Hello,

We make pneumatic cylinders and want to add a small air-driven rotary actuator. Our customers build assembly machines, and they need to turn a part over or swing an arm between two stations. We expect to sell 10,000 a year.

The shaft must swing 180 degrees and give 1.9 N m at 0.5 MPa. It should do the swing in 0.4 s with an inertia of 0.00008 kg m². A 3 kg disc, 100 mm across, may take up to 3 s. The shaft also carries 29 N, sideways or endways. Each end position must trim by at least 2.5 degrees either way from outside, and the shaft must have no rotary play there while air is on.

Supply is filtered air at 0.1 to 1.0 MPa, and we proof-test at 1.5 MPa. Surroundings are 0 to 60 °C.

It has to fit existing machines:
- output shaft 8 mm g6, 27 mm long, with a 3 mm key to DIN 6885
- four M5 threads on a 29 mm square, on the shaft side and on the opposite side
- a 22 mm register, 3 mm high, around the shaft
- two M5 air ports on the same side as the switches
- our magnetic switches, one for each end, clamped by a standard M3 nut in a slot; they need 3 mT along the slot

Please stay within 115 mm long, 52 mm high including the switch mounting, and 50 mm deep without the shaft. Mass should be under 500 g.

Works cost should be below 45 euros without switches. We hone our own bores, but our grinding covers only round and flat surfaces. Assembly is by hand at benches with 5 kN presses, and nobody has time to match parts to each other.

Regards

The designer's answer:

**What the swing asks for**

1. **Load cases.** If friction takes a tenth, 1.9 N m needs 1.9 / 0.9 = 2.11 N m in theory at 0.5 MPa. At 1 MPa the output doubles to 3.8 N m. If the load arrives at twice its mean speed, the 0.4 s swing ends with ½ × 0.00008 × 15.7² = 0.01 J. The 3 kg disc has 0.00375 kg m², and over 3 s it brings 0.008 J. I set 0.01 J as the allowed energy; heavier loads are throttled outside.

2. **A rack and pinion between two pistons.** A crank has no lever at the ends of a 180 degree swing. A vane would fit: with a radius of 18 mm and a hub of 5 mm, 29 mm of length gives the torque. But its rectangular vane needs a special seal with corners. Round pistons take catalogue U-cups and run in bores that the customer already hones, which serves the cost.

3. **Bore 30 mm, pitch radius 6 mm.** The force is 0.5 × 707 mm² = 353 N, so the torque is 2.12 N m. The stroke is 6π = 18.85 mm. A 25 mm bore would need a radius of 8.6 mm and a stroke of 27 mm. The length contains the stroke twice, so it would reach at least 119 mm. A 40 mm bore with the same 5.5 mm walls and 5 mm for switches would stand 56 mm high. Both break the limits.

**Keeping unground teeth in mesh**

4. **Module 1, 12 teeth, profile shift +0.4.** Twelve teeth would be undercut without a shift of about 0.3. The root circle is 10.3 mm, so the hob runs out over a 10 mm collar.

5. **The rack is pushed centrally.** Its two lugs rise to the bore axis, where the pistons push. At 1 MPa the thinnest spine, 14 × 4.35 mm, sees about 707 × 9.8 / 44 + 707 / 61 = 170 MPa if it takes the whole moment. C45 yields at 340 MPa or more, so it also holds the 255 MPa at proof pressure. Fatigue at the sharp tooth roots has to be worked out before release.

6. **A slider takes the parting force.** The teeth push the rack away with 707 × tan 20° = 257 N. An acetal shoe between rack and bore carries it. The wear rings have 0.25 mm of play, so the shoe alone sets the mesh.

7. **Backlash instead of matching.** Hardened teeth can't be ground here, and parts aren't matched. I allow 0.1 mm of backlash. With the slider's clearance this gives 0.1 / (2 tan 20°) + 0.015 = 0.15 mm of room in depth. The price is about 1.3 degrees of shaft play between the ends, by estimate.

**Stopping the load without play**

8. **The shaft stops, not the pistons.** If the pistons landed on the covers, the backlash would stay at the shaft and the load's blow would cross the teeth. So a stopper on the shaft lands on one of two M4 set screws, 7.25 mm to each side of the axis. Air then holds the teeth on one flank. The screws trim each end by 3 degrees. That uses 0.31 mm of the 0.6 mm between piston and cover; the lengths' tolerances take 0.2 and half the shaft play 0.07.

9. **The blow.** With an estimated stiffness of 650 N m/rad, 0.01 J adds 3.6 N m to the air's 3.8. On 7.25 mm this makes 1,020 N, or 208 MPa on the screw's 2.5 mm point.

10. **Bearings.** They stand 34.5 mm apart, a 688 at the rear and a larger 698 beside the stopper. At the blow the front one takes √(692² + 294²) = 750 N, and about 805 N with the 29 N shaft load at the shaft's tip. Its static rating is near 910 N. The shaft is 42CrMo4: its teeth must harden, and 3.8 N m gives about 81 MPa of shear at the keyway, before any notch effect, which the fatigue sum still has to add.

**Air in, signal out**

11. **Covers.** Each M5 port leads through a 3 mm passage inside a rib to a hollow centre boss. An O-ring lies round each spigot, squeezed by (1.5 − 1.15) / 1.5 = 23 percent. At 1.5 MPa the four M4 screws carry about 320 N each.

12. **Switches.** The rack lies above the pinion, so the slider runs under the top wall. It holds two 8 × 1.5 mm magnets, one north up and one south up, so that their field runs along the slots. The two switching points are only 18.85 mm apart, so each switch gets its own rail: the left switch the rear one, the right switch the front one. Both screws of a rail stand on the half away from its switch, 2.5 and 12.5 mm from the middle. A screw at 10.5 mm on the switch's side would stop the nut about 7 mm beyond the magnets' middle. There the nearer magnet already works against the other, and less than 2 mT would be left of the 3 needed. The threads reach out to 13.75 mm and the piston seals come in to 14.1 mm, so no pressure stands under the threads. The price is a rail held over only 10 mm: a 20 N tug sideways at the switch, 17 mm from the screws' middle, puts 20 × 17 / 10 + 20 / 2 = 44 N on one screw, which an M2.5 carries. There is no cable in the unit. Hoses run to an outside 5/2 valve with throttles.

**How each piece is made**

- Body: 6063 extrusion, sawn, machined, honed, hard anodised and polished. At most 210 g before its holes; steel would be near 600 g and break the mass limit.
- End covers: A380 die castings. At 20,000 a year a die costs less than milling the ribs and wells. Draft is 1.5 degrees outside and 4 inside.
- Bearing retainer: zinc die casting, with seat and spigot turned in one chucking.
- Switch rails: 6063 extrusion with 0.8 mm floor and lips.
- Pistons: 6061, turned from bar.
- Rack: C45 flat bar, milled, teeth cut and induction hardened.
- Pinion shaft: turned, hobbed and hardened; journals, stopper seat and flat are then ground.
- Stopper: 42CrMo4 bought at 30 HRC, milled and broached, with no later heat treatment.
- Slider and wear rings: moulded acetal.
- Bought: bearings, seals, magnets, screws, nuts, pins and key.

**Assembly, with no seal crossing the shaft opening**

1. Press the rear bearing into the body through the front opening.
2. Lay the magnets in the slider and pin it to the rack. Fit the left piston.
3. Slide this in from the left and fit the left cover.
4. Press stopper and front bearing onto the shaft. Hold the rack toward the left cover, with its mark over the shaft axis, and slide the shaft in.
5. Screw on the retainer.
6. Fit the right piston from the right, then its cover.
7. Fit the stop screws, set them under air and lock them.
8. Add rails and key, then test for leaks.

For a new piston seal, the cover and connecting screw at that end come off; the mesh stays undisturbed.

**Check against the email**

- Swing 180 degrees: met. Trim: met, 3 degrees each way against 2.5.
- No rotary play at the ends under air: met, up to the driving torque. Along its axis the shaft keeps 0.15 mm of end play.
- 1.9 N m at 0.5 MPa: 2.12 in theory; friction to be tested.
- 0.4 s swing, and starting at 0.1 MPa: to be tested.
- 3 kg disc in 3 s: 0.008 J against 0.01 allowed; the stop's stiffness is to be tested.
- Shaft load 29 N: met at rest. Sideways at the tip it puts 29 × 63.5 / 34.5 = 53 N on the front bearing, rated 910; endways it is 29 N, and even the rear one is rated 590. During the hardest blow it isn't shown until the stop's stiffness is measured.
- 1.5 MPa proof and 0 to 60 °C: to be tested.
- Size: met, 103 long (limit 115), 46 high (52), 44 deep over the register (50).
- Mass: met by estimate, about 400 g against 500.
- Shaft 8 g6 × 27, key 3 × 3, register 22 × 3, M5 threads on 29 mm squares and M5 ports on the switches' side: met.
- Switches: the M3 nut fits and reaches the magnets' middle. That stops 18.85 / 2 = 9.4 mm from the body's middle, and the nut can come in to 3.4 mm. At the magnets' middle the two give 2 + 2 = 4 mT by estimate, against the 3 needed. Sensing from the middle is to be tested, like the field.
- Grinding only round and flat: met.
- No matching: provided for by the 0.15 mm; the scatter of made parts is to be tested.
- 5 kN presses: the stopper should need 1 to 4 kN, to be tested.
- 45 euros: not costed; parts and bench time have to be priced before dies are ordered. Catalogue seals, cast covers and unground teeth serve it.

Weak spots: there is no cushion, so energy limits the load before torque does. The front bearing has little reserve at the hardest blow. That stays open: if the measured stiffness lifts its load past 910 N, a stronger bearing must go in. A switch nut enters only from the rail's end on its switch's side, as it can't pass the rail screws' heads.

design.py (build123d, millimetres) builds the pieces and their assembly, and ends with product, the parts list, where each made piece names the folder of its shop programs. Its other words: bodies: what moves as one, the first standing still; joins: how the copies of a body hold; joints: a tree, each at 0 in the pose drawn; flexible: thin and springy; stops: copies that meet at the end of a range; couples: gears, screws, belts and cables; order: each copy with the way it comes from, and how far; show: about six seconds of the product at work; carries: the load of its use; yearly: how many are made in a year; spec: the ratings, loads, sizes and flows of such a product; drives: what moves each axis; tools: tool points with their payload; tolerances: datums, sizes and fits that matter, by piece.

FILE: design.py
"""Double-acting pneumatic rack and pinion rotary actuator: 30 mm bore, 180 degrees, with switch rails."""

import math
from collections import Counter

from build123d import *


# Output
BORE = 30
SWING = 180
WORKING_MPA, HIGHEST_MPA, PROOF_MPA = 0.5, 1.0, 1.5
RATED_NM = 1.9  # at working pressure
FASTEST_SWING_S = 0.4  # with a load of up to 0.00008 kg m2; more inertia is throttled to the allowed energy
ALLOWED_ENERGY_J = 0.01  # at the end of a swing: 0.2 kg on a lever of 50 takes 1 s

# Rack and pinion
MODULE, TEETH, PRESSURE_ANGLE = 1, 12, 20
SHIFT = 0.4
BACKLASH = 0.05  # on each of the two
PINION_W = 15
PITCH_R = MODULE * TEETH / 2
TOOTH_PITCH = math.pi * MODULE
RACK_LINE = PITCH_R + SHIFT * MODULE  # the rack's pitch line, from the shaft's axis
TIP_R = RACK_LINE + MODULE
ROOT_R = RACK_LINE - 1.25 * MODULE
STROKE = PITCH_R * math.radians(SWING)
END_GAP = 0.6  # from piston to cover with the shaft on its stop: 3 degrees of trim take 0.31, the lengths' tolerances 0.2

# Threads and holes
PITCH = {2.5: 0.45, 3: 0.5, 4: 0.7, 5: 0.8}
CLEARANCE_HOLE = {2.5: 2.9, 3: 3.4, 4: 4.5}
DRILL_POINT = 140
LEAD_IN, EDGE_BREAK = 0.3, 0.2

# Body
BODY_L, SIDE, BODY_R = 80, 41, 3
BORE_LEAD, BORE_LEAD_ANGLE = 0.8, 30  # wider than the seals' free lips
MOUNT_M, MOUNT_SQUARE = 5, 29
MOUNT_TAP, MOUNT_DRILL = 7.2, 8.5  # 6 of full thread
SHAFT_HOLE = 9
REAR_WALL = 2  # behind the rear bearing

# Ball bearings 688 (rear) and 698 (front, beside the stopper), clearance C3; each has one tight and one sliding ring
REAR_BEARING_D, REAR_BEARING_W, REAR_INNER_RING_D = 16, 5, 10.6
FRONT_BEARING_D, FRONT_BEARING_W, FRONT_INNER_RING_D = 19, 6, 11.5
REAR_SEAT_D = REAR_BEARING_D - 0.01  # 16 M7, tight
FRONT_SEAT_D = FRONT_BEARING_D + 0.01  # 19 H7, sliding
END_PLAY = 0.15  # behind the front outer ring
REAR_RELIEF_D, FRONT_RELIEF_D, RELIEF_DEPTH = 13, 16, 0.3  # keep each shoulder off the inner ring
REAR_SEAT_Y = -SIDE / 2 + REAR_WALL
REAR_SEAT_L = 5.6  # to the foot of its lead-in
FRONT_BEARING_Y = 15.5

# End cover
COVER_T, COVER_SIDE, COVER_R, COVER_EDGE = 11.5, SIDE - 0.2, 3.5, 0.4
CAST_R, CAST_EDGE = 0.5, 0.3
OUTER_DRAFT, INNER_DRAFT = 1.5, 4
POCKET_SIDE, POCKET_R = 35, 1.2
POCKET_DEPTH = 5.5
BOSS_D = 18
ROUND_RIB_D = 10
THIN_RIB_W, THIN_RIB_DROP = 1.8, 1.2
COVER_M, COVER_SQUARE = 4, 29
WELL_D, WELL_BOSS_D = 9.5, 11.8
WELL_DEPTH, WELL_R = 7.5, 0.4
COVER_SCREW_L, COVER_TAP, COVER_DRILL = 12, 9, 11
SPIGOT_D, SPIGOT_L, SPIGOT_BORE, SPIGOT_ROOT_D = BORE - 0.1, 2, 21, 20.4  # its end keeps the far piston off the stop screws
AIR_POCKET_D, AIR_POCKET_DEPTH = 14, 9  # inside the boss
RIB_CORE_W, RIB_CORE_REACH, RIB_CORE_DEPTH, RIB_CORE_R = 6.5, 13.7, 8, 1.5  # on the joint face
GASKET_CORD = 1.5
GASKET_GROOVE_W, GASKET_GROOVE_DEPTH = 2.2, 1.15
PORT_M, PORT_SEAT_D, PORT_SEAT_Y = 5, 10.5, 19.9  # M5 x 0.8 air port with its sealing face
PORT_Z = COVER_T / 2
PORT_TAP, PORT_DRILL, PASSAGE_D, PASSAGE_DEPTH = 6.2, 7.5, 3, 15

# Switch rail
RAIL_L, RAIL_W, RAIL_H, RAIL_SLOT, RAIL_R = 79, 7.8, 5, 4.2, 0.4
RAIL_WALL = 0.8  # floor and lips: the least wall that extrudes
RAIL_CHANNEL = 5.75  # keeps an ISO 4032 M3 nut from turning; the side walls are thicker for it
RAIL_SPACING = 16
RAIL_SCREWS = 2.5, 12.5  # from the rail's middle, away from its switch: the nut reaches the magnets' middle, and the threads stay between the piston seals
RAIL_M, RAIL_NOTCH_D = 2.5, 5.4
RAIL_SCREW_L, RAIL_TAP, RAIL_DRILL = 5, 5, 5.7

# Piston, from its inner face outward
PISTON_D, PISTON_T = BORE - 0.6, 8.3
PISTON_X = BODY_L / 2 - SPIGOT_L - STROKE / 2 - END_GAP - PISTON_T  # inner face, from the rack's middle
WEAR_GROOVE_Z, WEAR_GROOVE_W, WEAR_GROOVE_D = 0.9, 2.4, 27.5
SEAL_GROOVE_Z, SEAL_GROOVE_W, SEAL_GROOVE_D = 4.2, 2.8, 24
STOP_RING_D, STOP_RING_H = SEAL_GROOVE_D, 0.2  # without the stop screws the piston lands here, clear of the seal's thin land
RACK_SEAT_D, RACK_SEAT_DEPTH = 20.4, 3
PILOT_BORE, PILOT_BORE_DEPTH = 7, 1.7
DISH_D, DISH_DEPTH, DISH_R = 19, 1.5, 1
GUIDE_PLAY = 0.25  # of the wear rings in the bore, on the diameter; the slider alone sets the mesh
WEAR_RING_D, WEAR_RING_W, WEAR_RING_GAP = BORE - GUIDE_PLAY, 2.2, 1.2
SEAL_H, SEAL_LIP = 2.4, 0.35  # both lips are drawn free: they press on bore and groove

# Rack
RACK_W, RACK_BACK, RACK_TOP = 14, -12, 4  # bright flat bar 16 x 14
RACK_GAPS = 10
RACK_FACE = -(RACK_LINE - MODULE)
NOTCH_L, NOTCH_R = 36, 2  # the pinion's room between the two lugs
TOOTH_LEAD, TOOTH_LEAD_L = 0.8, (RACK_GAPS - 1) * TOOTH_PITCH  # on the side from which the pinion enters
MARK_D, MARK_X, MARK_Z = 1.2, -STROKE / 2, -10  # timing mark, on the spine's neutral line
RACK_SHOULDER_X = PISTON_X + RACK_SEAT_DEPTH
RACK_END_D, RACK_END_L, RACK_END_R = 20, RACK_SEAT_DEPTH + 0.2, 0.5
PILOT_D, PILOT_L = PILOT_BORE - 0.1, 1.5
RACK_END_X = RACK_SHOULDER_X + PILOT_L
CONNECT_M, CONNECT_SCREW_L = 4, 8
CONNECT_HOLE = 4.3  # close, so that the bonded seal's lip is carried all round
PIN_D, PIN_L, PIN_WALL, PIN_SLOT, PIN_DEPTH = 2, 4, 0.4, 0.24, 2.2
PIN_SPACING = 34  # beyond the teeth, where the rack has its full depth

# Slider
SLIDER_L, SLIDER_W = 38.5, RACK_W
SLIDER_D = BORE - 0.03  # it lies on the bore, and leaves the shaft 1.3 degrees of play between the stops
SLIDER_DRAFT = 1
SLIDER_HOLE_DEPTH = PIN_L - PIN_DEPTH + 0.2  # blind, so that no pin can walk into the bore
SLIDER_PARTING = -math.sqrt(SLIDER_D ** 2 - SLIDER_W ** 2) / 2  # the edge of its running face
GREASE_GROOVE_R, GREASE_GROOVE_DEPTH, GREASE_GROOVE_SPACING = 1.5, 0.7, 26
MAGNET_D, MAGNET_T, MAGNET_SPACING = 8, 1.5, 11  # one north up, one south up: their field runs along the rails
MAGNET_POCKET_D, MAGNET_POCKET_DEPTH = MAGNET_D + 0.2, MAGNET_T + 0.1

# Pinion shaft
SHAFT_D = 8
REAR_JOURNAL_D = SHAFT_D - 0.008  # 8 g5, sliding
FRONT_JOURNAL_D = SHAFT_D + 0.004  # 8 k5, tight
OUTPUT_D = SHAFT_D - 0.01  # 8 g6
COLLAR_D = 10  # under the tooth roots, so that the hob runs out
STOPPER_FLAT = 4.2  # in the stopper's bore, in line with the keyway
STOPPER_GRIP = 0.015  # a side, on round and flat alike, so that the blows at the two ends can't rock the stopper
STOPPER_SEAT_D, SEAT_FLAT = COLLAR_D + 2 * STOPPER_GRIP, STOPPER_FLAT + STOPPER_GRIP  # both ground
SEAT_LIMITS, FLAT_LIMIT = [-0.002, 0.007], 0.005  # 10 u6
PRESS_LEAD, PRESS_LEAD_ANGLE = 0.5, 15
SHAFT_SUNK = 1.4
SHAFT_OUT = 27  # beyond the output face
SHAFT_REAR_Y, SHAFT_TIP_Y = SHAFT_SUNK - SIDE / 2, SIDE / 2 + SHAFT_OUT
UNDERCUT_D, SEAT_UNDERCUT_D, UNDERCUT_W = 7.7, 9.7, 1  # run-outs for the grinding wheel
COLLAR_FROM, COLLAR_TO = REAR_SEAT_Y + REAR_BEARING_W, FRONT_BEARING_Y
FLAT_FROM = PINION_W / 2 + 0.2
JOURNAL_TO = FRONT_BEARING_Y + FRONT_BEARING_W + 0.5
TIP_CHAMFER = 0.5
CENTRE_D, CENTRE_MOUTH = 3.3, 3.9
CENTRE_DEPTH = 4
KEY_W, KEY_L, KEYWAY_DEPTH, KEY_Y = 3, 16, 1.8, 35  # DIN 6885 A
KEYWAY_W = KEY_W - 0.02  # 3 P9

# Stopper: air holds its nose on one of two screws in the underside, which trim each end by 3 degrees either way
STOPPER_D, STOPPER_T = 13, 7.5
NOSE_W, NOSE_REACH, NOSE_R, NOSE_ROOT_R = 8, 9.5, 0.5, 2
STOP_M, STOP_SCREW_L, STOP_SCREW_SPACING, STOP_Y = 4, 16, 14.5, 11
STOP_TAP = 14.5  # through the wall
NUT_POCKET_D, NUT_POCKET_DEPTH = 11, 3.2  # takes a box spanner; nut and screw stay under the face
STOP_NM_PER_RAD = 650  # stiffness from the key to the stop screw

# Bearing retainer
FLANGE_L, FLANGE_W, FLANGE_T = 38, 25, 2.5
FLANGE_PLAY, FLANGE_DRAFT = 0.3, 2
RECESS_DEPTH = FLANGE_T + 0.3  # the cast flange stays under the mounting face
FLANGE_Y = SIDE / 2 - RECESS_DEPTH
OPENING_D = 22  # the stopper turns in it
RETAINER_SPIGOT_D, RETAINER_SPIGOT_L = OPENING_D - 0.03, FLANGE_Y - FRONT_BEARING_Y
FRONT_SEAT_L = FRONT_BEARING_W + END_PLAY
CENTRING_D, CENTRING_H = 22, 3.3
RETAINER_M, RETAINER_SCREW_SPACING, RETAINER_SCREW_L = 3, 30, 8
COUNTERSINK_D = 6.8  # ISO 10642
RETAINER_TAP, RETAINER_DRILL = 6.4, 7.2

# Standard parts
CAP_HEAD_D, CAP_HEAD_H, CAP_KEY = 7, 4, 3  # ISO 4762 M4
SUNK_HEAD_D, SUNK_KEY = 6.72, 2  # ISO 10642 M3
PAN_HEAD_D, PAN_HEAD_H = 5, 2.1  # ISO 7045 M2.5
SET_POINT_D, SET_KEY, SET_KEY_DEPTH = 2.5, 2, 2.5  # ISO 4026 M4
NUT_AF, NUT_T = 7, 2.2  # ISO 4035 M4
WASHER_ID, WASHER_OD, WASHER_T = 4.1, 7, 1.2  # DIN 7980 M4; the rolled thread that keeps it captive is drawn plain
BONDED_ID, BONDED_WEB, BONDED_OD, BONDED_T, BONDED_LIP = 4.5, 5.4, 7, 1, 0.15

UP = (Align.CENTER, Align.CENTER, Align.MIN)
DOWN = (Align.CENTER, Align.CENTER, Align.MAX)


def tan(degrees):
    return math.tan(math.radians(degrees))


def point_length(d):
    return d / 2 / tan(DRILL_POINT / 2)


def turned(*outline):
    """A solid of revolution about Z from (radius, z) corners."""
    with BuildPart(mode=Mode.PRIVATE) as solid:
        with BuildSketch(Plane.XZ):
            Polygon(*outline, align=None)
        revolve(axis=Axis.Z)
    return solid.part


def ring(outside, inside, height):
    return turned((inside / 2, 0), (outside / 2, 0), (outside / 2, height), (inside / 2, height))


def drilled(d, depth):
    """A blind hole down from z = 0, with the drill's point."""
    return turned((0, 0), (0, -depth - point_length(d)), (d / 2, -depth), (d / 2, 0))


def tapped(m, thread, depth):
    """A blind tapped hole down from z = 0, with the tap drill's hole below the thread."""
    core = m - PITCH[m]
    return turned((0, 0), (0, -depth - point_length(core)), (core / 2, -depth), (core / 2, -thread), (m / 2, -thread), (m / 2, 0))


def countersink(d):
    """A 90 degree cone down from z = 0."""
    return turned((0, 0), (0, -d / 2), (d / 2, 0))


def inside_corners(part, above):
    """The concave edges between two faces, above a height."""
    faces_at = Counter(edge for face in part.faces() for edge in face.edges())
    return [edge for edge in part.edges() if edge.center().Z > above and faces_at[edge] == 2 and edge.is_interior]


def make_body():
    """X along the bore, Y along the shaft."""
    front = Plane((0, SIDE / 2, 0), x_dir=(1, 0, 0), z_dir=(0, 1, 0))
    rear = Plane.XZ.offset(SIDE / 2)
    ends = [Plane((s * BODY_L / 2, 0, 0), x_dir=(0, s, 0), z_dir=(s, 0, 0)) for s in (1, -1)]
    seat = REAR_SEAT_Y - FLANGE_Y
    mouth = seat + REAR_SEAT_L
    with BuildPart() as body:
        with BuildSketch(Plane.YZ):
            RectangleRounded(SIDE, SIDE, BODY_R)
            Circle(BORE / 2, mode=Mode.SUBTRACT)
        extrude(amount=BODY_L / 2, both=True)
        chamfer([edge for end in body.faces().filter_by(Axis.X).filter_by(lambda face: face.inner_wires()) for edge in end.outer_wire().edges()], EDGE_BREAK)
        with Locations(*ends):
            Cone(BORE / 2, BORE / 2 + BORE_LEAD * tan(BORE_LEAD_ANGLE), BORE_LEAD, align=DOWN, mode=Mode.SUBTRACT)
            with GridLocations(COVER_SQUARE, COVER_SQUARE, 2, 2):
                add(tapped(COVER_M, COVER_TAP, COVER_DRILL), mode=Mode.SUBTRACT)
        with Locations(rear, front):  # mounting holes
            with GridLocations(MOUNT_SQUARE, MOUNT_SQUARE, 2, 2):
                add(tapped(MOUNT_M, MOUNT_TAP, MOUNT_DRILL), mode=Mode.SUBTRACT)
                add(countersink(MOUNT_M + 2 * EDGE_BREAK), mode=Mode.SUBTRACT)
        with Locations(rear):
            add(countersink(SHAFT_HOLE + 2 * EDGE_BREAK), mode=Mode.SUBTRACT)
        with BuildSketch(front):  # the retainer lies in this recess
            SlotOverall(FLANGE_L + 2 * FLANGE_PLAY, FLANGE_W + 2 * FLANGE_PLAY, rotation=90)
        extrude(amount=-RECESS_DEPTH, mode=Mode.SUBTRACT)
        with Locations(front.offset(-RECESS_DEPTH)):  # retainer's opening and rear bearing seat, in line
            add(turned((0, 0), (0, seat - REAR_WALL), (SHAFT_HOLE / 2, seat - REAR_WALL), (SHAFT_HOLE / 2, seat - RELIEF_DEPTH),
                       (REAR_RELIEF_D / 2, seat - RELIEF_DEPTH), (REAR_RELIEF_D / 2, seat), (REAR_SEAT_D / 2, seat), (REAR_SEAT_D / 2, mouth),
                       (OPENING_D / 2, mouth + (OPENING_D - REAR_SEAT_D) / 2), (OPENING_D / 2, -LEAD_IN), (OPENING_D / 2 + LEAD_IN, 0)), mode=Mode.SUBTRACT)
            with GridLocations(0, RETAINER_SCREW_SPACING, 1, 2):
                add(tapped(RETAINER_M, RETAINER_TAP, RETAINER_DRILL), mode=Mode.SUBTRACT)
        with Locations(*[(s * x, -s * RAIL_SPACING / 2, SIDE / 2) for s in (1, -1) for x in RAIL_SCREWS]):
            add(tapped(RAIL_M, RAIL_TAP, RAIL_DRILL), mode=Mode.SUBTRACT)
        with Locations(Plane((0, STOP_Y, -SIDE / 2), x_dir=(1, 0, 0), z_dir=(0, 0, -1))):  # stop screws and their lock nuts
            with GridLocations(STOP_SCREW_SPACING, 0, 2, 1):
                CounterBoreHole(STOP_M / 2, NUT_POCKET_D / 2, NUT_POCKET_DEPTH, STOP_TAP)
    return body.part


def cover_casting():
    """The cover outside its joint face, as the die leaves it."""
    face = Plane.XY.offset(COVER_T)
    floor = Plane.XY.offset(COVER_T - POCKET_DEPTH)
    thin_rib_h = POCKET_DEPTH - THIN_RIB_DROP
    with BuildPart() as cover:
        with BuildSketch():
            RectangleRounded(COVER_SIDE, COVER_SIDE, COVER_R)
        extrude(amount=COVER_T, taper=OUTER_DRAFT)
        fillet(cover.edges().group_by(Axis.Z)[-1], COVER_EDGE)
        with BuildSketch(face):  # pocket between the rim and the four screw bosses
            Rectangle(POCKET_SIDE, POCKET_SIDE)
            with GridLocations(COVER_SQUARE, COVER_SQUARE, 2, 2):
                Circle(WELL_BOSS_D / 2, mode=Mode.SUBTRACT)
            fillet(vertices(), POCKET_R)
        extrude(amount=-POCKET_DEPTH, taper=INNER_DRAFT, mode=Mode.SUBTRACT)
        with Locations(floor):
            Cone(BOSS_D / 2 + POCKET_DEPTH * tan(INNER_DRAFT), BOSS_D / 2, POCKET_DEPTH, align=UP)
        with Locations((0, 0, PORT_Z)):  # cross of half-round ribs; the upper one holds the port
            Cylinder(ROUND_RIB_D / 2, POCKET_SIDE + 1, rotation=(90, 0, 0))
            Cylinder(ROUND_RIB_D / 2, POCKET_SIDE + 1, rotation=(0, 90, 0))
        for angle in (45, -45):  # thin ribs from the boss to the screw bosses
            with BuildSketch(floor):
                Rectangle(COVER_SQUARE * math.sqrt(2), THIN_RIB_W + 2 * thin_rib_h * tan(INNER_DRAFT), rotation=angle)
            extrude(amount=thin_rib_h, taper=INNER_DRAFT)
        with Locations(face):
            with GridLocations(COVER_SQUARE, COVER_SQUARE, 2, 2):
                Cone(WELL_D / 2 - WELL_DEPTH * tan(INNER_DRAFT), WELL_D / 2, WELL_DEPTH, align=DOWN, mode=Mode.SUBTRACT)
        Cone(AIR_POCKET_D / 2, AIR_POCKET_D / 2 - AIR_POCKET_DEPTH * tan(INNER_DRAFT), AIR_POCKET_DEPTH, align=UP, mode=Mode.SUBTRACT)
        fillet(inside_corners(cover.part, above=PORT_Z), CAST_R)
        fillet([edge for edge in cover.edges() if math.isclose(edge.center().Z, COVER_T - WELL_DEPTH)], WELL_R)
        boss, rim = cover.faces().filter_by(Plane.XY).group_by(Axis.Z)[-1].sort_by(SortBy.AREA)
        fillet([*boss.edges(), *rim.inner_wires().edges()], CAST_EDGE)
    return cover.part


def rib_cores():
    """Hollows in the three plain ribs. They notch the spigot too, and let air under a piston that stands on it."""
    below = SPIGOT_L + 1
    wider = below * tan(INNER_DRAFT)
    with BuildPart(mode=Mode.PRIVATE) as cores:
        for angle in (0, 180, 270):
            with BuildSketch(Plane.XY.offset(-below).rotated((0, 0, angle))):
                with Locations((RIB_CORE_REACH + wider, 0)):
                    RectangleRounded(RIB_CORE_REACH - AIR_POCKET_D / 4, RIB_CORE_W + 2 * wider, RIB_CORE_R + wider, align=(Align.MAX, Align.CENTER))
            extrude(amount=below + RIB_CORE_DEPTH, taper=INNER_DRAFT)
        fillet(cores.edges().group_by(Axis.Z)[-1], CAST_R)
    return cores.part


def make_end_cover():
    """The joint face lies on z = 0, the spigot below it; the port looks to +Y."""
    with BuildPart() as cover:
        add(cover_casting())
        add(turned((SPIGOT_BORE / 2, -SPIGOT_L), (SPIGOT_D / 2 - LEAD_IN, -SPIGOT_L), (SPIGOT_D / 2, LEAD_IN - SPIGOT_L),
                   (SPIGOT_D / 2, 0), (SPIGOT_ROOT_D / 2, 0)))
        fillet(cover.edges().filter_by(GeomType.CIRCLE).filter_by(lambda edge: math.isclose(2 * edge.radius, SPIGOT_ROOT_D)), CAST_R)
        add(rib_cores(), mode=Mode.SUBTRACT)
        with BuildSketch():
            Circle(SPIGOT_D / 2 + GASKET_GROOVE_W)
            Circle(SPIGOT_D / 2, mode=Mode.SUBTRACT)
        extrude(amount=GASKET_GROOVE_DEPTH, mode=Mode.SUBTRACT)
        with GridLocations(COVER_SQUARE, COVER_SQUARE, 2, 2):
            Hole(CLEARANCE_HOLE[COVER_M] / 2)
        with Locations(Plane((0, PORT_SEAT_Y, PORT_Z), z_dir=(0, 1, 0))):
            Cylinder(PORT_SEAT_D / 2, 1, align=UP, mode=Mode.SUBTRACT)
            add(tapped(PORT_M, PORT_TAP, PORT_DRILL), mode=Mode.SUBTRACT)
            add(drilled(PASSAGE_D, PASSAGE_DEPTH), mode=Mode.SUBTRACT)
    return cover.part


def rail_section():
    with BuildSketch(mode=Mode.PRIVATE) as section:
        with Locations((0, RAIL_H / 2)):
            RectangleRounded(RAIL_W, RAIL_H, RAIL_R)
            Rectangle(RAIL_CHANNEL, RAIL_H - 2 * RAIL_WALL, mode=Mode.SUBTRACT)
        with Locations((0, RAIL_H)):
            Rectangle(RAIL_SLOT, RAIL_H, mode=Mode.SUBTRACT)
    return section.sketch


def make_switch_rail():
    """A lipped channel along X for the M3 nut of a position switch."""
    with BuildPart() as rail:
        extrude(Plane.YZ * rail_section(), amount=RAIL_L / 2, both=True)
        with Locations(*[(x, 0, RAIL_H) for x in RAIL_SCREWS]):  # the lips are notched to pass the screws' heads
            CounterBoreHole(CLEARANCE_HOLE[RAIL_M] / 2, RAIL_NOTCH_D / 2, RAIL_H / 2)
    return rail.part


def make_piston():
    """The inner face lies on z = 0, the pressure face on top."""
    with BuildPart() as piston:
        Cylinder(PISTON_D / 2, PISTON_T - STOP_RING_H, align=UP)
        for z, width, root in ((WEAR_GROOVE_Z, WEAR_GROOVE_W, WEAR_GROOVE_D), (SEAL_GROOVE_Z, SEAL_GROOVE_W, SEAL_GROOVE_D)):
            with Locations((0, 0, z)):
                add(ring(BORE, root, width), mode=Mode.SUBTRACT)
        Cylinder(RACK_SEAT_D / 2, RACK_SEAT_DEPTH, align=UP, mode=Mode.SUBTRACT)
        rims = piston.edges().filter_by(GeomType.CIRCLE).group_by(Axis.Z)
        chamfer(rims[0] + rims[-1], LEAD_IN)
        with Locations((0, 0, RACK_SEAT_DEPTH)):
            Cylinder(PILOT_BORE / 2, PILOT_BORE_DEPTH, align=UP, mode=Mode.SUBTRACT)
            Cone(PILOT_BORE / 2 + LEAD_IN, PILOT_BORE / 2, LEAD_IN, align=UP, mode=Mode.SUBTRACT)
        with Locations((0, 0, PISTON_T)):
            Cone(STOP_RING_D / 2 + STOP_RING_H, STOP_RING_D / 2, STOP_RING_H, align=DOWN)
            Cylinder(DISH_D / 2, DISH_DEPTH, align=DOWN, mode=Mode.SUBTRACT)
        fillet(piston.edges(Select.LAST).filter_by(GeomType.CIRCLE).sort_by(Axis.Z)[0], DISH_R)
        Hole(CONNECT_HOLE / 2)
    return piston.part


def make_rack():
    """The origin lies on the bore's axis. The two lugs rise to it, so that the pistons push centrally."""
    depth = 2.25 * MODULE
    mouth = TOOTH_PITCH / 2 + BACKLASH + 2 * MODULE * tan(PRESSURE_ANGLE)
    root = mouth - 2 * depth * tan(PRESSURE_ANGLE)
    with BuildPart() as rack:
        with BuildSketch(Plane.XZ):
            with Locations((0, RACK_BACK)):
                Rectangle(2 * RACK_SHOULDER_X, RACK_TOP - RACK_BACK, align=(Align.CENTER, Align.MIN))
            with Locations((0, RACK_FACE)):
                RectangleRounded(NOTCH_L, BORE, NOTCH_R, align=(Align.CENTER, Align.MIN), mode=Mode.SUBTRACT)
                with GridLocations(TOOTH_PITCH, 0, RACK_GAPS, 1):
                    Polygon((-mouth / 2, 0), (-root / 2, -depth), (root / 2, -depth), (mouth / 2, 0), align=None, mode=Mode.SUBTRACT)
        extrude(amount=RACK_W / 2, both=True)
        with BuildSketch(Plane.YZ):  # lead-in on the teeth's ends
            with Locations((RACK_W / 2, RACK_FACE)):
                RegularPolygon(TOOTH_LEAD, 4)
        extrude(amount=TOOTH_LEAD_L / 2, both=True, mode=Mode.SUBTRACT)
        with Locations(Plane((MARK_X, RACK_W / 2, MARK_Z), z_dir=(0, 1, 0))):
            add(countersink(MARK_D), mode=Mode.SUBTRACT)
        for s in (1, -1):
            with BuildSketch(Plane.XZ):  # each end is rounded to enter its piston
                with Locations((s * RACK_SHOULDER_X, RACK_END_D / 2)):
                    RectangleRounded(2 * RACK_END_L, RACK_W, RACK_END_R, align=(Align.CENTER, Align.MIN))
            revolve(axis=Axis.X, mode=Mode.SUBTRACT)
            with Locations(Plane((s * RACK_SHOULDER_X, 0, 0), z_dir=(s, 0, 0))):
                add(turned((0, 0), (PILOT_D / 2, 0), (PILOT_D / 2, PILOT_L - LEAD_IN), (PILOT_D / 2 - LEAD_IN, PILOT_L), (0, PILOT_L)))
        with Locations(Plane.YZ):
            Hole(CONNECT_M / 2)
        with Locations(Plane((0, 0, RACK_BACK), x_dir=(1, 0, 0), z_dir=(0, 0, -1))):
            with GridLocations(PIN_SPACING, 0, 2, 1):
                add(drilled(PIN_D, PIN_DEPTH), mode=Mode.SUBTRACT)
    return rack.part


def make_slider():
    """A shoe that carries the teeth's parting force from the rack's back into the bore; the origin lies on the bore's axis."""
    with BuildPart() as slider:
        with BuildSketch(Plane.YZ):
            Circle(SLIDER_D / 2)
            split(bisect_by=Plane.XZ.offset(-SLIDER_PARTING))
        extrude(amount=SLIDER_L / 2, both=True)
        with BuildSketch(Plane.XY.offset(SLIDER_PARTING)):
            Rectangle(SLIDER_L, SLIDER_W)
        extrude(amount=RACK_BACK - SLIDER_PARTING, taper=SLIDER_DRAFT)
        with Locations((0, 0, GREASE_GROOVE_DEPTH - GREASE_GROOVE_R - SLIDER_D / 2)):
            with GridLocations(GREASE_GROOVE_SPACING, 0, 2, 1):
                Cylinder(GREASE_GROOVE_R, SLIDER_W, rotation=(90, 0, 0), mode=Mode.SUBTRACT)
        with Locations((0, 0, RACK_BACK)):
            with GridLocations(PIN_SPACING, 0, 2, 1):
                Hole(PIN_D / 2, SLIDER_HOLE_DEPTH)
            with GridLocations(MAGNET_SPACING, 0, 2, 1):  # the rack's back shuts the magnets in
                Hole(MAGNET_POCKET_D / 2, MAGNET_POCKET_DEPTH)
    return slider.part


def make_wear_ring():
    """Split, so that it springs over the piston's land."""
    with BuildPart() as band:
        with BuildSketch():
            Circle(WEAR_RING_D / 2)
            Circle(WEAR_GROOVE_D / 2, mode=Mode.SUBTRACT)
            Rectangle(BORE, WEAR_RING_GAP, align=(Align.MIN, Align.CENTER), rotation=45, mode=Mode.SUBTRACT)
        extrude(amount=WEAR_RING_W)
    return band.part


def tooth_gap():
    """One gap of the pinion, on +X: two involute flanks and a round root."""
    base_r = PITCH_R * math.cos(math.radians(PRESSURE_ANGLE))
    gap = TOOTH_PITCH / 2 - 2 * SHIFT * MODULE * tan(PRESSURE_ANGLE) + BACKLASH

    def involute(r):
        return math.tan(math.acos(base_r / r)) - math.acos(base_r / r)

    def flank_point(r):
        angle = gap / (2 * PITCH_R) + involute(r) - involute(PITCH_R)
        return r * math.cos(angle), r * math.sin(angle)

    upper = [flank_point(base_r + (TIP_R + 0.1 - base_r) * k / 6) for k in range(7)]
    lower = [(x, -y) for x, y in upper]
    with BuildSketch(mode=Mode.PRIVATE) as sketch:
        with BuildLine():
            Spline(*upper)
            Spline(*lower)
            ThreePointArc(upper[0], (ROOT_R, 0), lower[0])
            Polyline(upper[-1], (TIP_R + MODULE, 0), lower[-1])
        make_face()
    return sketch.sketch


def make_pinion_shaft():
    """Along Z with the output upward and the keyway toward +X; the origin is the pinion's middle."""
    with BuildPart() as shaft:
        add(turned((0, SHAFT_REAR_Y), (REAR_JOURNAL_D / 2 - LEAD_IN, SHAFT_REAR_Y), (REAR_JOURNAL_D / 2, SHAFT_REAR_Y + LEAD_IN),
                   (REAR_JOURNAL_D / 2, COLLAR_FROM), (COLLAR_D / 2, COLLAR_FROM), (COLLAR_D / 2, -PINION_W / 2),
                   (TIP_R - TIP_CHAMFER, -PINION_W / 2), (TIP_R, TIP_CHAMFER - PINION_W / 2),
                   (TIP_R, PINION_W / 2 - TIP_CHAMFER), (TIP_R - TIP_CHAMFER, PINION_W / 2),
                   (STOPPER_SEAT_D / 2, PINION_W / 2), (STOPPER_SEAT_D / 2, COLLAR_TO - PRESS_LEAD),
                   (STOPPER_SEAT_D / 2 - PRESS_LEAD * tan(PRESS_LEAD_ANGLE), COLLAR_TO), (FRONT_JOURNAL_D / 2, COLLAR_TO), (FRONT_JOURNAL_D / 2, JOURNAL_TO),
                   (OUTPUT_D / 2, JOURNAL_TO), (OUTPUT_D / 2, SHAFT_TIP_Y - TIP_CHAMFER), (OUTPUT_D / 2 - TIP_CHAMFER, SHAFT_TIP_Y), (0, SHAFT_TIP_Y)))
        with Locations((0, 0, COLLAR_FROM - UNDERCUT_W), (0, 0, COLLAR_TO)):
            add(ring(COLLAR_D, UNDERCUT_D, UNDERCUT_W), mode=Mode.SUBTRACT)
        with Locations((0, 0, PINION_W / 2)):
            add(ring(2 * TIP_R, SEAT_UNDERCUT_D, UNDERCUT_W), mode=Mode.SUBTRACT)
        with Locations((SEAT_FLAT, 0, FLAT_FROM)):
            Box(COLLAR_D, COLLAR_D, COLLAR_TO - FLAT_FROM, align=(Align.MIN, Align.CENTER, Align.MIN), mode=Mode.SUBTRACT)
        with BuildSketch():
            with PolarLocations(0, TEETH):
                add(tooth_gap())
        extrude(amount=PINION_W / 2, both=True, mode=Mode.SUBTRACT)
        with BuildSketch(Plane.YZ.offset(SHAFT_D / 2)):
            with Locations((0, KEY_Y)):
                SlotOverall(KEY_L, KEYWAY_W, rotation=90)
        extrude(amount=-KEYWAY_DEPTH, mode=Mode.SUBTRACT)
        with Locations(Plane.XY.offset(SHAFT_TIP_Y), Plane((0, 0, SHAFT_REAR_Y), z_dir=(0, 0, -1))):  # 60 degree centres
            add(drilled(CENTRE_D, CENTRE_DEPTH), mode=Mode.SUBTRACT)
            Cone(0, CENTRE_MOUTH / 2, CENTRE_MOUTH / 2 / tan(30), align=DOWN, mode=Mode.SUBTRACT)
    return shaft.part


def stopper_bore():
    with BuildSketch(mode=Mode.PRIVATE) as bore:
        Circle(COLLAR_D / 2)
        with Locations((STOPPER_FLAT, 0)):
            Rectangle(COLLAR_D, COLLAR_D, align=(Align.MIN, Align.CENTER), mode=Mode.SUBTRACT)
    return bore.sketch


def make_stopper():
    """A hub on z = 0 with its nose toward +X. The flat in its bore lets it onto the shaft at one angle only."""
    with BuildPart() as stopper:
        with BuildSketch():
            Circle(STOPPER_D / 2)
            Rectangle(NOSE_REACH, NOSE_W, align=(Align.MIN, Align.CENTER))
            fillet(vertices().group_by(Axis.X)[-2], NOSE_ROOT_R)
            fillet(vertices().group_by(Axis.X)[-1], NOSE_R)
            add(stopper_bore(), mode=Mode.SUBTRACT)
        extrude(amount=STOPPER_T)
        with Locations(Plane.XY.offset(STOPPER_T), -Plane.XY):
            add(countersink(COLLAR_D + 2 * LEAD_IN), mode=Mode.SUBTRACT)
    return stopper.part


def make_bearing_retainer():
    """The flange's underside lies on z = 0, the spigot below it."""
    seat = FRONT_SEAT_L - RETAINER_SPIGOT_L
    with BuildPart() as retainer:
        with BuildSketch():
            SlotOverall(FLANGE_L, FLANGE_W, rotation=90)
        extrude(amount=FLANGE_T, taper=FLANGE_DRAFT)
        Cylinder(CENTRING_D / 2, FLANGE_T + CENTRING_H, align=UP)
        Cylinder(RETAINER_SPIGOT_D / 2, RETAINER_SPIGOT_L, align=DOWN)
        with Locations((0, 0, seat)):
            Cylinder(FRONT_SEAT_D / 2, FRONT_SEAT_L, align=DOWN, mode=Mode.SUBTRACT)
            Cylinder(FRONT_RELIEF_D / 2, RELIEF_DEPTH, align=UP, mode=Mode.SUBTRACT)
        rims = retainer.edges().filter_by(GeomType.CIRCLE).group_by(Axis.Z)
        chamfer(rims[0] + rims[-1], LEAD_IN)
        Hole(SHAFT_HOLE / 2)
        with Locations((0, 0, FLANGE_T)):
            with GridLocations(0, RETAINER_SCREW_SPACING, 1, 2):
                CounterSinkHole(CLEARANCE_HOLE[RETAINER_M] / 2, COUNTERSINK_D / 2, counter_sink_angle=90)
    return retainer.part


# Bought parts
def make_bearing_outer_ring(outside, inner_ring_d, width):
    # balls, cage and shields are drawn as one with this ring
    with BuildPart() as outer:
        Cylinder(outside / 2, width, align=UP)
        chamfer(outer.edges().filter_by(GeomType.CIRCLE), LEAD_IN)
        Hole(inner_ring_d / 2 + 0.2)
    return outer.part


def make_bearing_inner_ring(outside, width):
    return ring(outside, SHAFT_D, width)


def make_magnet():
    with BuildPart() as magnet:
        Cylinder(MAGNET_D / 2, MAGNET_T, align=UP)
        chamfer(magnet.edges().filter_by(GeomType.CIRCLE), EDGE_BREAK)
    return magnet.part


def make_bonded_seal_ring():
    return ring(BONDED_OD, BONDED_WEB, BONDED_T)


def make_piston_seal():
    """A U-cup with its heel on z = 0 and its lips toward +Z."""
    inner, outer = SEAL_GROOVE_D / 2, BORE / 2
    middle = (inner + outer) / 2
    return turned((inner, 0), (outer - 0.2, 0), (outer - 0.2, 0.3 * SEAL_H), (outer + SEAL_LIP, 0.85 * SEAL_H), (outer - 0.4, SEAL_H),
                  (middle + 0.3, SEAL_H / 2), (middle - 0.3, SEAL_H / 2), (inner + 0.4, SEAL_H), (inner - SEAL_LIP, 0.85 * SEAL_H), (inner, 0.3 * SEAL_H))


def make_cover_gasket():
    with BuildPart() as gasket:
        Torus((BORE + GASKET_CORD) / 2, GASKET_CORD / 2)
    return gasket.part


def make_bonded_seal_lip():
    inner, outer = BONDED_ID / 2, BONDED_WEB / 2 - 0.01
    crest = (inner + outer) / 2
    return turned((inner, 0.3 * BONDED_T), (crest - 0.1, -BONDED_LIP), (crest + 0.1, -BONDED_LIP), (outer, 0), (outer, BONDED_T),
                  (crest + 0.1, BONDED_T + BONDED_LIP), (crest - 0.1, BONDED_T + BONDED_LIP), (inner, 0.7 * BONDED_T))


def shank(m, length):
    return turned((0, 0), (0, -length), (0.38 * m, -length), (m / 2, 0.12 * m - length), (m / 2, 0))


def make_cap_screw(m, length):
    with BuildPart() as screw:
        Cylinder(CAP_HEAD_D / 2, CAP_HEAD_H, align=UP)
        chamfer(screw.edges().sort_by(Axis.Z)[-1], 0.1 * m)
        add(shank(m, length))
        with BuildSketch(Plane.XY.offset(CAP_HEAD_H)):
            RegularPolygon(CAP_KEY / 2, 6, major_radius=False)
        extrude(amount=-0.55 * m, mode=Mode.SUBTRACT)
    return screw.part


def make_retainer_screw():
    with BuildPart() as screw:
        Cone(RETAINER_M / 2, SUNK_HEAD_D / 2, (SUNK_HEAD_D - RETAINER_M) / 2, align=DOWN)
        add(shank(RETAINER_M, RETAINER_SCREW_L))
        with BuildSketch():
            RegularPolygon(SUNK_KEY / 2, 6, major_radius=False)
        extrude(amount=-0.44 * RETAINER_M, mode=Mode.SUBTRACT)
    return screw.part


def make_rail_screw():
    with BuildPart() as screw:
        Cylinder(PAN_HEAD_D / 2, PAN_HEAD_H, align=UP)
        fillet(screw.edges().sort_by(Axis.Z)[-1], PAN_HEAD_H / 2)
        add(shank(RAIL_M, RAIL_SCREW_L))
        for plane in (Plane.XZ, Plane.YZ):  # cross recess
            with BuildSketch(plane):
                Polygon((-1.3, PAN_HEAD_H), (-0.5, 0.85), (0.5, 0.85), (1.3, PAN_HEAD_H), align=None)
            extrude(amount=0.3, both=True, mode=Mode.SUBTRACT)
    return screw.part


def make_stop_screw():
    with BuildPart() as screw:
        Cylinder(STOP_M / 2, STOP_SCREW_L, align=DOWN)
        chamfer(screw.edges().sort_by(Axis.Z)[0], (STOP_M - SET_POINT_D) / 2)
        with BuildSketch():
            RegularPolygon(SET_KEY / 2, 6, major_radius=False)
        extrude(amount=-SET_KEY_DEPTH, mode=Mode.SUBTRACT)
    return screw.part


def make_lock_nut():
    with BuildPart() as nut:
        Cylinder(NUT_AF / 2 + 2 * LEAD_IN, NUT_T, align=UP)
        chamfer(nut.edges().filter_by(GeomType.CIRCLE), 0.5)
        with BuildSketch():
            RegularPolygon(NUT_AF / 2, 6, major_radius=False)
        extrude(amount=NUT_T, mode=Mode.INTERSECT)
        Hole(STOP_M / 2)
    return nut.part


def make_spring_washer():
    with BuildPart() as washer:
        add(ring(WASHER_OD, WASHER_ID, WASHER_T))
        Box(WASHER_OD, 0.4, WASHER_T, align=(Align.MIN, Align.CENTER, Align.MIN), mode=Mode.SUBTRACT)
    return washer.part


def make_spring_pin():
    with BuildPart() as pin:
        Cylinder(PIN_D / 2, PIN_L, align=DOWN)
        chamfer(pin.edges().filter_by(GeomType.CIRCLE), PIN_WALL / 2)
        Hole(PIN_D / 2 - PIN_WALL)
        Box(PIN_D, PIN_SLOT, PIN_L, align=(Align.MIN, Align.CENTER, Align.MAX), mode=Mode.SUBTRACT)
    return pin.part


def make_key():
    with BuildPart() as key:
        with BuildSketch():
            SlotOverall(KEY_L, KEY_W)
        extrude(amount=KEY_W)
        chamfer(key.edges().filter_by(Axis.Z, reverse=True), 0.2)
    return key.part

# The rack lies over the pinion. The shaft stands at 0 degrees, with key and stopper toward the left stop screw
AXIS_Z = SIDE / 2
RACK_X = -STROKE / 2

if __name__ == "__main__":
    centre = Location((0, 0, AXIS_Z))
    carriage = centre * Pos(RACK_X, 0, 0)
    outward = [Rot(0, 0, turn) * Plane.YZ.location for turn in (180, 0)]  # left, right
    covers = [centre * way * Pos(0, 0, BODY_L / 2) for way in outward]
    pistons = [carriage * way * Pos(0, 0, PISTON_X) for way in outward]
    dishes = [place * Pos(0, 0, PISTON_T - DISH_DEPTH) for place in pistons]
    wells = [place * Pos(0, 0, COVER_T - WELL_DEPTH) * corner for place in covers for corner in GridLocations(COVER_SQUARE, COVER_SQUARE, 2, 2)]
    along_shaft = centre * Rot(-90, 0, 0)
    on_shaft = along_shaft * Rot(0, 0, 180)
    on_rack = carriage * Rot(0, 180, 0)
    rear_bearing, front_bearing = [along_shaft * Pos(0, 0, y) for y in (REAR_SEAT_Y, FRONT_BEARING_Y)]
    stops = [centre * Pos(0, STOP_Y, 0) * place * Rot(180, 0, 0) for place in GridLocations(STOP_SCREW_SPACING, 0, 2, 1)]
    sunk_heads = along_shaft * Pos(0, 0, FLANGE_Y + FLANGE_T - (COUNTERSINK_D - SUNK_HEAD_D) / 2)
    rails = [Pos(0, 0, SIDE) * Rot(0, 0, turn) * Pos(0, -RAIL_SPACING / 2, 0) for turn in (0, 180)]  # for the left switch, for the right

    cover, gasket, rail, rail_screw = make_end_cover(), make_cover_gasket(), make_switch_rail(), make_rail_screw()
    cover_screw, washer = make_cap_screw(COVER_M, COVER_SCREW_L), make_spring_washer()
    piston, seal, wear_ring, magnet = make_piston(), make_piston_seal(), make_wear_ring(), make_magnet()
    connecting_screw, pin = make_cap_screw(CONNECT_M, CONNECT_SCREW_L), make_spring_pin()
    bonded_ring, bonded_lip = make_bonded_seal_ring(), make_bonded_seal_lip()
    retainer_screw, stop_screw, lock_nut = make_retainer_screw(), make_stop_screw(), make_lock_nut()

    assembly = Compound(children=[
        centre * make_body(),  # Body-1
        *[place * cover for place in covers],  # End cover
        *[place * Pos(0, 0, GASKET_GROOVE_DEPTH / 2) * gasket for place in covers],  # Cover gasket
        *[place * washer for place in wells],  # Spring washer
        *[place * Pos(0, 0, WASHER_T) * cover_screw for place in wells],  # Cover screw
        *[place * rail for place in rails],  # Switch rail
        *[place * Pos(x, 0, RAIL_WALL) * rail_screw for place in rails for x in RAIL_SCREWS],  # Rail screw
        on_rack * make_rack(),  # Rack-1
        on_rack * make_slider(),  # Slider-1
        *[on_rack * Pos(0, 0, RACK_BACK + PIN_DEPTH) * place * pin for place in GridLocations(PIN_SPACING, 0, 2, 1)],  # Spring pin
        *[on_rack * Pos(0, 0, RACK_BACK - MAGNET_T) * place * magnet for place in GridLocations(MAGNET_SPACING, 0, 2, 1)],  # Magnet
        *[place * piston for place in pistons],  # Piston
        *[place * Pos(0, 0, WEAR_GROOVE_Z + (WEAR_GROOVE_W - WEAR_RING_W) / 2) * wear_ring for place in pistons],  # Wear ring
        *[place * Pos(0, 0, SEAL_GROOVE_Z) * seal for place in pistons],  # Piston seal
        *[place * bonded_ring for place in dishes],  # Bonded seal ring
        *[place * bonded_lip for place in dishes],  # Bonded seal lip
        *[place * Pos(0, 0, BONDED_T) * connecting_screw for place in dishes],  # Connecting screw
        on_shaft * make_pinion_shaft(),  # Pinion shaft-1
        on_shaft * Pos(SHAFT_D / 2 - KEYWAY_DEPTH, 0, KEY_Y) * Rot(0, 90, 0) * make_key(),  # Key-1
        on_shaft * Pos(0, 0, PINION_W / 2) * make_stopper(),  # Stopper-1
        *[place * Pos(0, 0, NOSE_W / 2 + STOP_SCREW_L) * stop_screw for place in stops],  # Stop screw
        *[place * Pos(0, 0, SIDE / 2 - NUT_POCKET_DEPTH) * lock_nut for place in stops],  # Lock nut
        rear_bearing * make_bearing_outer_ring(REAR_BEARING_D, REAR_INNER_RING_D, REAR_BEARING_W),  # Rear bearing outer ring-1
        rear_bearing * make_bearing_inner_ring(REAR_INNER_RING_D, REAR_BEARING_W),  # Rear bearing inner ring-1
        front_bearing * make_bearing_outer_ring(FRONT_BEARING_D, FRONT_INNER_RING_D, FRONT_BEARING_W),  # Front bearing outer ring-1
        front_bearing * make_bearing_inner_ring(FRONT_INNER_RING_D, FRONT_BEARING_W),  # Front bearing inner ring-1
        along_shaft * Pos(0, 0, FLANGE_Y) * make_bearing_retainer(),  # Bearing retainer-1
        *[sunk_heads * place * retainer_screw for place in GridLocations(0, RETAINER_SCREW_SPACING, 1, 2)],  # Retainer screw
    ])


def copies(name, first, last):
    return [f"{name}-{k}" for k in range(first, last + 1)]


def piston_steps(k, side):
    """A piston with its wear ring and seal."""
    return {"group": f"piston {k}", "steps": [
        {"put": [f"Piston-{k}"]},
        {"put": [f"Wear ring-{k}"], "from": [-side, 0, 0], "travel": 12},
        {"put": [f"Piston seal-{k}"], "from": [side, 0, 0], "travel": 12}]}


def connecting_steps(k, side):
    """That piston goes onto its end of the rack, and its screw is tightened to 1.5 N m."""
    return [{"put": put, "from": [side, 0, 0], "travel": 40}
            for put in ([f"@piston {k}"], [f"Bonded seal ring-{k}", f"Bonded seal lip-{k}"], [f"Connecting screw-{k}"])]


def cover_steps(k, side):
    """A cover takes its gasket and is screwed on crosswise, to 2.5 N m."""
    return [{"group": f"cover {k}", "steps": [{"put": [f"End cover-{k}"]}, {"put": [f"Cover gasket-{k}"], "from": [-side, 0, 0], "travel": 10}]},
            *[{"put": put, "from": [side, 0, 0], "travel": 25}
              for put in ([f"@cover {k}"], *([f"Cover screw-{n}", f"Spring washer-{n}"] for n in (4 * k - 3, 4 * k, 4 * k - 2, 4 * k - 1)))]]


PISTON_AREA = math.pi * BORE ** 2 / 4
RATED_FORCE = 1000 * RATED_NM / PITCH_R
HIGHEST_NM = RATED_NM * HIGHEST_MPA / WORKING_MPA
# The stopper's hardest blow is 1020 N. It goes round teeth and rack, and leaves 750 N on the front bearing (C0 910) and 360 N on the rear (C0 590).
STOP_FORCE = 1000 * (HIGHEST_NM + math.sqrt(2 * ALLOWED_ENERGY_J * STOP_NM_PER_RAD)) / (STOP_SCREW_SPACING / 2)
LEFT_STOP, RIGHT_STOP = 0, STROKE
PORT_X = BODY_L / 2 + PORT_Z
COVER_SCREW = "socket cap screw M4 x 12, class 10.9, with captive spring washer"
BONDED_SEAL = "bonded seal M4, 4.5 x 7 x 1, nitrile"

product = {
    "name": "Pneumatic rack and pinion rotary actuator, 30 mm bore, 180 degrees",
    "yearly": 10000,
    "pieces": {
        "Body": {"folder": "body", "material": "aluminium 6063-T6", "finish": "anodised aluminium"},
        "End cover": {"folder": "end_cover", "material": "aluminium A380", "finish": "#26252d paint"},
        "Switch rail": {"folder": "switch_rail", "material": "aluminium 6063-T6", "finish": "bright anodised aluminium"},
        "Piston": {"folder": "piston", "material": "aluminium 6061-T6", "finish": "aluminium"},
        "Rack": {"folder": "rack", "material": "steel C45", "finish": "blackened steel"},
        "Slider": {"folder": "slider", "material": "acetal (POM)", "finish": "white plastic"},
        "Wear ring": {"folder": "wear_ring", "material": "acetal (POM)", "finish": "white plastic", "flexible": True},
        "Pinion shaft": {"folder": "pinion_shaft", "material": "alloy steel 42CrMo4", "finish": "#8a7a6c steel"},
        "Bearing retainer": {"folder": "bearing_retainer", "material": "zinc", "finish": "#26252d paint"},
        "Stopper": {"folder": "stopper", "material": "alloy steel 42CrMo4", "finish": "blackened steel"},
        "Rear bearing outer ring": {"bought": "BEARING 688"},  # ordered with clearance C3
        "Rear bearing inner ring": {"bought": "BEARING 688"},
        "Front bearing outer ring": {"bought": "BEARING 698"},  # ordered with clearance C3
        "Front bearing inner ring": {"bought": "BEARING 698"},
        "Stop screw": {"bought": "ISO4026 M4x16", "finish": "blackened steel"},
        "Lock nut": {"bought": "ISO4035 M4"},
        "Piston seal": {"bought": "pneumatic piston lip seal, U-cup 30 x 24 x 2.4, NBR 70, 16 bar", "material": "rubber NBR", "finish": "black rubber", "grams": 0.6},
        "Cover gasket": {"bought": "ORING 30x1.5", "material": "rubber NBR"},
        "Magnet": {"bought": "MAGNET 8x1.5", "finish": "nickel"},  # neodymium N42; by estimate 4 mT on the rails, at the magnets' middle
        "Bonded seal ring": {"bought": BONDED_SEAL, "material": "zinc steel", "finish": "zinc steel", "grams": 0.11},
        "Bonded seal lip": {"bought": BONDED_SEAL, "material": "rubber NBR", "finish": "black rubber", "grams": 0.01},
        "Connecting screw": {"bought": "ISO4762 M4x8"},
        "Cover screw": {"bought": COVER_SCREW, "material": "alloy steel", "finish": "blackened steel", "grams": 2.2,
                        "threads": [{"male": True, "d": COVER_M, "pitch": PITCH[COVER_M], "from": [0, 0, 0], "to": [0, 0, -COVER_SCREW_L]}]},
        "Spring washer": {"bought": COVER_SCREW, "material": "spring steel", "finish": "blackened steel", "grams": 0.2},
        "Retainer screw": {"bought": "ISO10642 M3x8", "finish": "blackened steel"},
        "Rail screw": {"bought": "ISO7045 M2.5x5", "finish": "yellow zinc steel"},
        "Spring pin": {"bought": "slotted spring pin ISO 8752 2 x 4, heavy duty, 2.82 kN", "material": "spring steel", "finish": "oiled spring steel", "grams": 0.06, "flexible": True},
        "Key": {"bought": "parallel key DIN6885 A 3 x 3 x 16, steel C45", "material": "steel C45", "finish": "bright steel", "grams": 1.08},
    },
    "bodies": {
        "housing": ["Body-1"],
        "pistons": ["Rack-1", "Slider-1", *[copy for name in ("Piston", "Magnet", "Wear ring", "Piston seal", "Bonded seal ring", "Bonded seal lip",
                                                              "Connecting screw", "Spring pin") for copy in copies(name, 1, 2)]],
        "shaft": ["Pinion shaft-1", "Key-1", "Stopper-1", "Rear bearing inner ring-1", "Front bearing inner ring-1"],
    },
    "joins": [
        ["Key-1", "Pinion shaft-1", "press"],
        ["Stopper-1", "Pinion shaft-1", "press"],
        ["Rear bearing outer ring-1", "Body-1", "press"],
        ["Front bearing inner ring-1", "Pinion shaft-1", "press"],
        *[join for k in (1, 2) for join in (
            [f"Spring pin-{k}", "Rack-1", "press"],
            [f"Spring pin-{k}", "Slider-1", "press"],
            [f"Magnet-{k}", "Rack-1", "magnet"],
            [f"Wear ring-{k}", f"Piston-{k}", "snap"])],
    ],
    "tolerances": {
        "Pinion shaft": {"features": [{"at": [-STOPPER_SEAT_D / 2, 0, STOP_Y], "size": SEAT_LIMITS}, {"at": [SEAT_FLAT, 0, STOP_Y], "place": FLAT_LIMIT}]},
        "Stopper": {"features": [{"at": [-COLLAR_D / 2, 0, STOPPER_T / 2], "size": "H7"}]},  # one broach sizes round and flat
    },
    "joints": [
        {"name": "swing", "type": "hinge", "on": "housing", "moves": "shaft", "at": [0, 0, AXIS_Z], "axis": [0, 1, 0], "range": [0, SWING]},
        {"name": "stroke", "type": "slide", "on": "housing", "moves": "pistons", "at": [RACK_X, 0, AXIS_Z], "axis": [1, 0, 0], "range": [LEFT_STOP, RIGHT_STOP]},
    ],
    "couples": [{"follows": "swing", "drive": "stroke", "ratio": SWING / STROKE, "between": ["Pinion shaft-1", "Rack-1"]}],
    "stops": [{"joint": "stroke", "at": LEFT_STOP, "between": ["Stopper-1", "Stop screw-1"]},
              {"joint": "stroke", "at": RIGHT_STOP, "between": ["Stopper-1", "Stop screw-2"]}],
    # Of 353 N at 0.5 MPa, friction leaves 317 N: 1.9 N m on a pitch radius of 6.
    # Supply: air at 0.1 to 1 MPa from an outside 5/2 valve to the two ports. There is no electric part: the switches are sold apart.
    "drives": [{"joint": "stroke", "by": ["Body-1", "Piston-1"], "rated": round(RATED_FORCE), "peak": round(RATED_FORCE * HIGHEST_MPA / WORKING_MPA),
                "speed": round(STROKE / FASTEST_SWING_S), "brake": False}],
    "tools": [{"on": "Pinion shaft-1", "at": [0, KEY_Y, AXIS_Z], "payload_kg": 3}],  # the shaft load of 29 N; within the allowed energy, a 3 kg disc of 100 swings in 2.7 s
    "carries": [{"on": ["Pinion shaft-1"], "newtons": 29}],
    "order": [
        {"put": ["Body-1"]},
        {"put": ["Rear bearing outer ring-1", "Rear bearing inner ring-1"], "from": [0, 1, 0], "travel": 45},  # pressed by its outer ring
        piston_steps(1, -1),
        {"group": "slider", "steps": [
            {"put": ["Slider-1"]},
            {"put": copies("Magnet", 1, 2), "from": [0, 0, -1], "travel": 10}]},
        {"group": "rack", "steps": [
            {"put": ["Rack-1"]},
            {"put": copies("Spring pin", 1, 2), "from": [0, 0, 1], "travel": 10},
            {"put": ["@slider"], "from": [0, 0, 1], "travel": 10},
            *connecting_steps(1, -1)]},
        {"put": ["@rack"], "from": [-1, 0, 0], "travel": 60},
        *cover_steps(1, -1),
        {"group": "shaft", "steps": [
            {"put": ["Pinion shaft-1"]},
            {"put": ["Stopper-1"], "from": [0, 1, 0], "travel": 45},
            {"put": ["Front bearing outer ring-1", "Front bearing inner ring-1"], "from": [0, 1, 0], "travel": 35}]},  # pressed by its inner ring
        # The rack is held level by its free lug and toward the left cover, with its mark over the shaft's axis. The shaft slides in
        # with the stopper's nose to the left, led by a pointed 8 mm rod that reaches through the rear bearing into its centre hole.
        {"put": ["@shaft"], "from": [0, 1, 0], "travel": 45},
        {"put": ["Bearing retainer-1"], "from": [0, 1, 0], "travel": 35},
        {"put": copies("Retainer screw", 1, 2), "from": [0, 1, 0], "travel": 15},
        piston_steps(2, 1),
        *connecting_steps(2, 1),  # the pinion now keeps the rack from turning with the screw
        *cover_steps(2, 1),
        {"put": copies("Stop screw", 1, 2), "from": [0, 0, -1], "travel": 20},  # set under air to 0 and 180 degrees
        {"put": copies("Lock nut", 1, 2), "from": [0, 0, -1], "travel": 10},
        {"put": copies("Switch rail", 1, 2), "from": [0, 0, 1], "travel": 10},
        {"put": copies("Rail screw", 1, 4), "from": [0, 0, 1], "travel": 15},
        {"put": ["Key-1"], "from": [-1, 0, 0], "travel": 10},
    ],
    "show": [{"move": {"stroke": RIGHT_STOP}, "seconds": 2}, {"move": {"stroke": LEFT_STOP}, "seconds": 2},
             {"move": {"stroke": RIGHT_STOP}, "seconds": 1}, {"move": {"stroke": LEFT_STOP}, "seconds": 1}],
    "spec": {
        "size": [BODY_L + 2 * COVER_T, SIDE / 2 + SHAFT_TIP_Y, SIDE + RAIL_H],
        "grams": 400,
        "mates": [["End cover-1", "M5"], ["End cover-2", "M5"], ["Body-1", "M5"], ["Body-1", f"holes {MOUNT_SQUARE}"]],
        "work": [{"drive": "stroke", "by": "fluid", "out": "swing", "travel": SWING, "newtons": 1000 * RATED_NM, "rated": round(WORKING_MPA * PISTON_AREA)}],
        "loads": [{"joint": "swing", "newton_metres": HIGHEST_NM},
                  {"on": "Stop screw-1", "newtons": round(STOP_FORCE), "way": [0, 0, -1], "at": [-STOP_SCREW_SPACING / 2, STOP_Y, AXIS_Z - NOSE_W / 2]},
                  {"on": "Pinion shaft-1", "newtons": 29, "way": [0, 0, -1], "at": [0, KEY_Y, AXIS_Z]},
                  *[{"in": copy, "bar": 10 * PROOF_MPA} for copy in ("Body-1", "End cover-1", "End cover-2")]],
        "flows": [{"of": "air", "bar": 10 * HIGHEST_MPA, "in": [side * PORT_X, 0, AXIS_Z + PORT_SEAT_Y - 1],
                   "out": [RACK_X + side * (PISTON_X + PISTON_T - DISH_DEPTH / 2), 0, AXIS_Z + DISH_D / 3], "bore": 2} for side in (-1, 1)],
    },
}
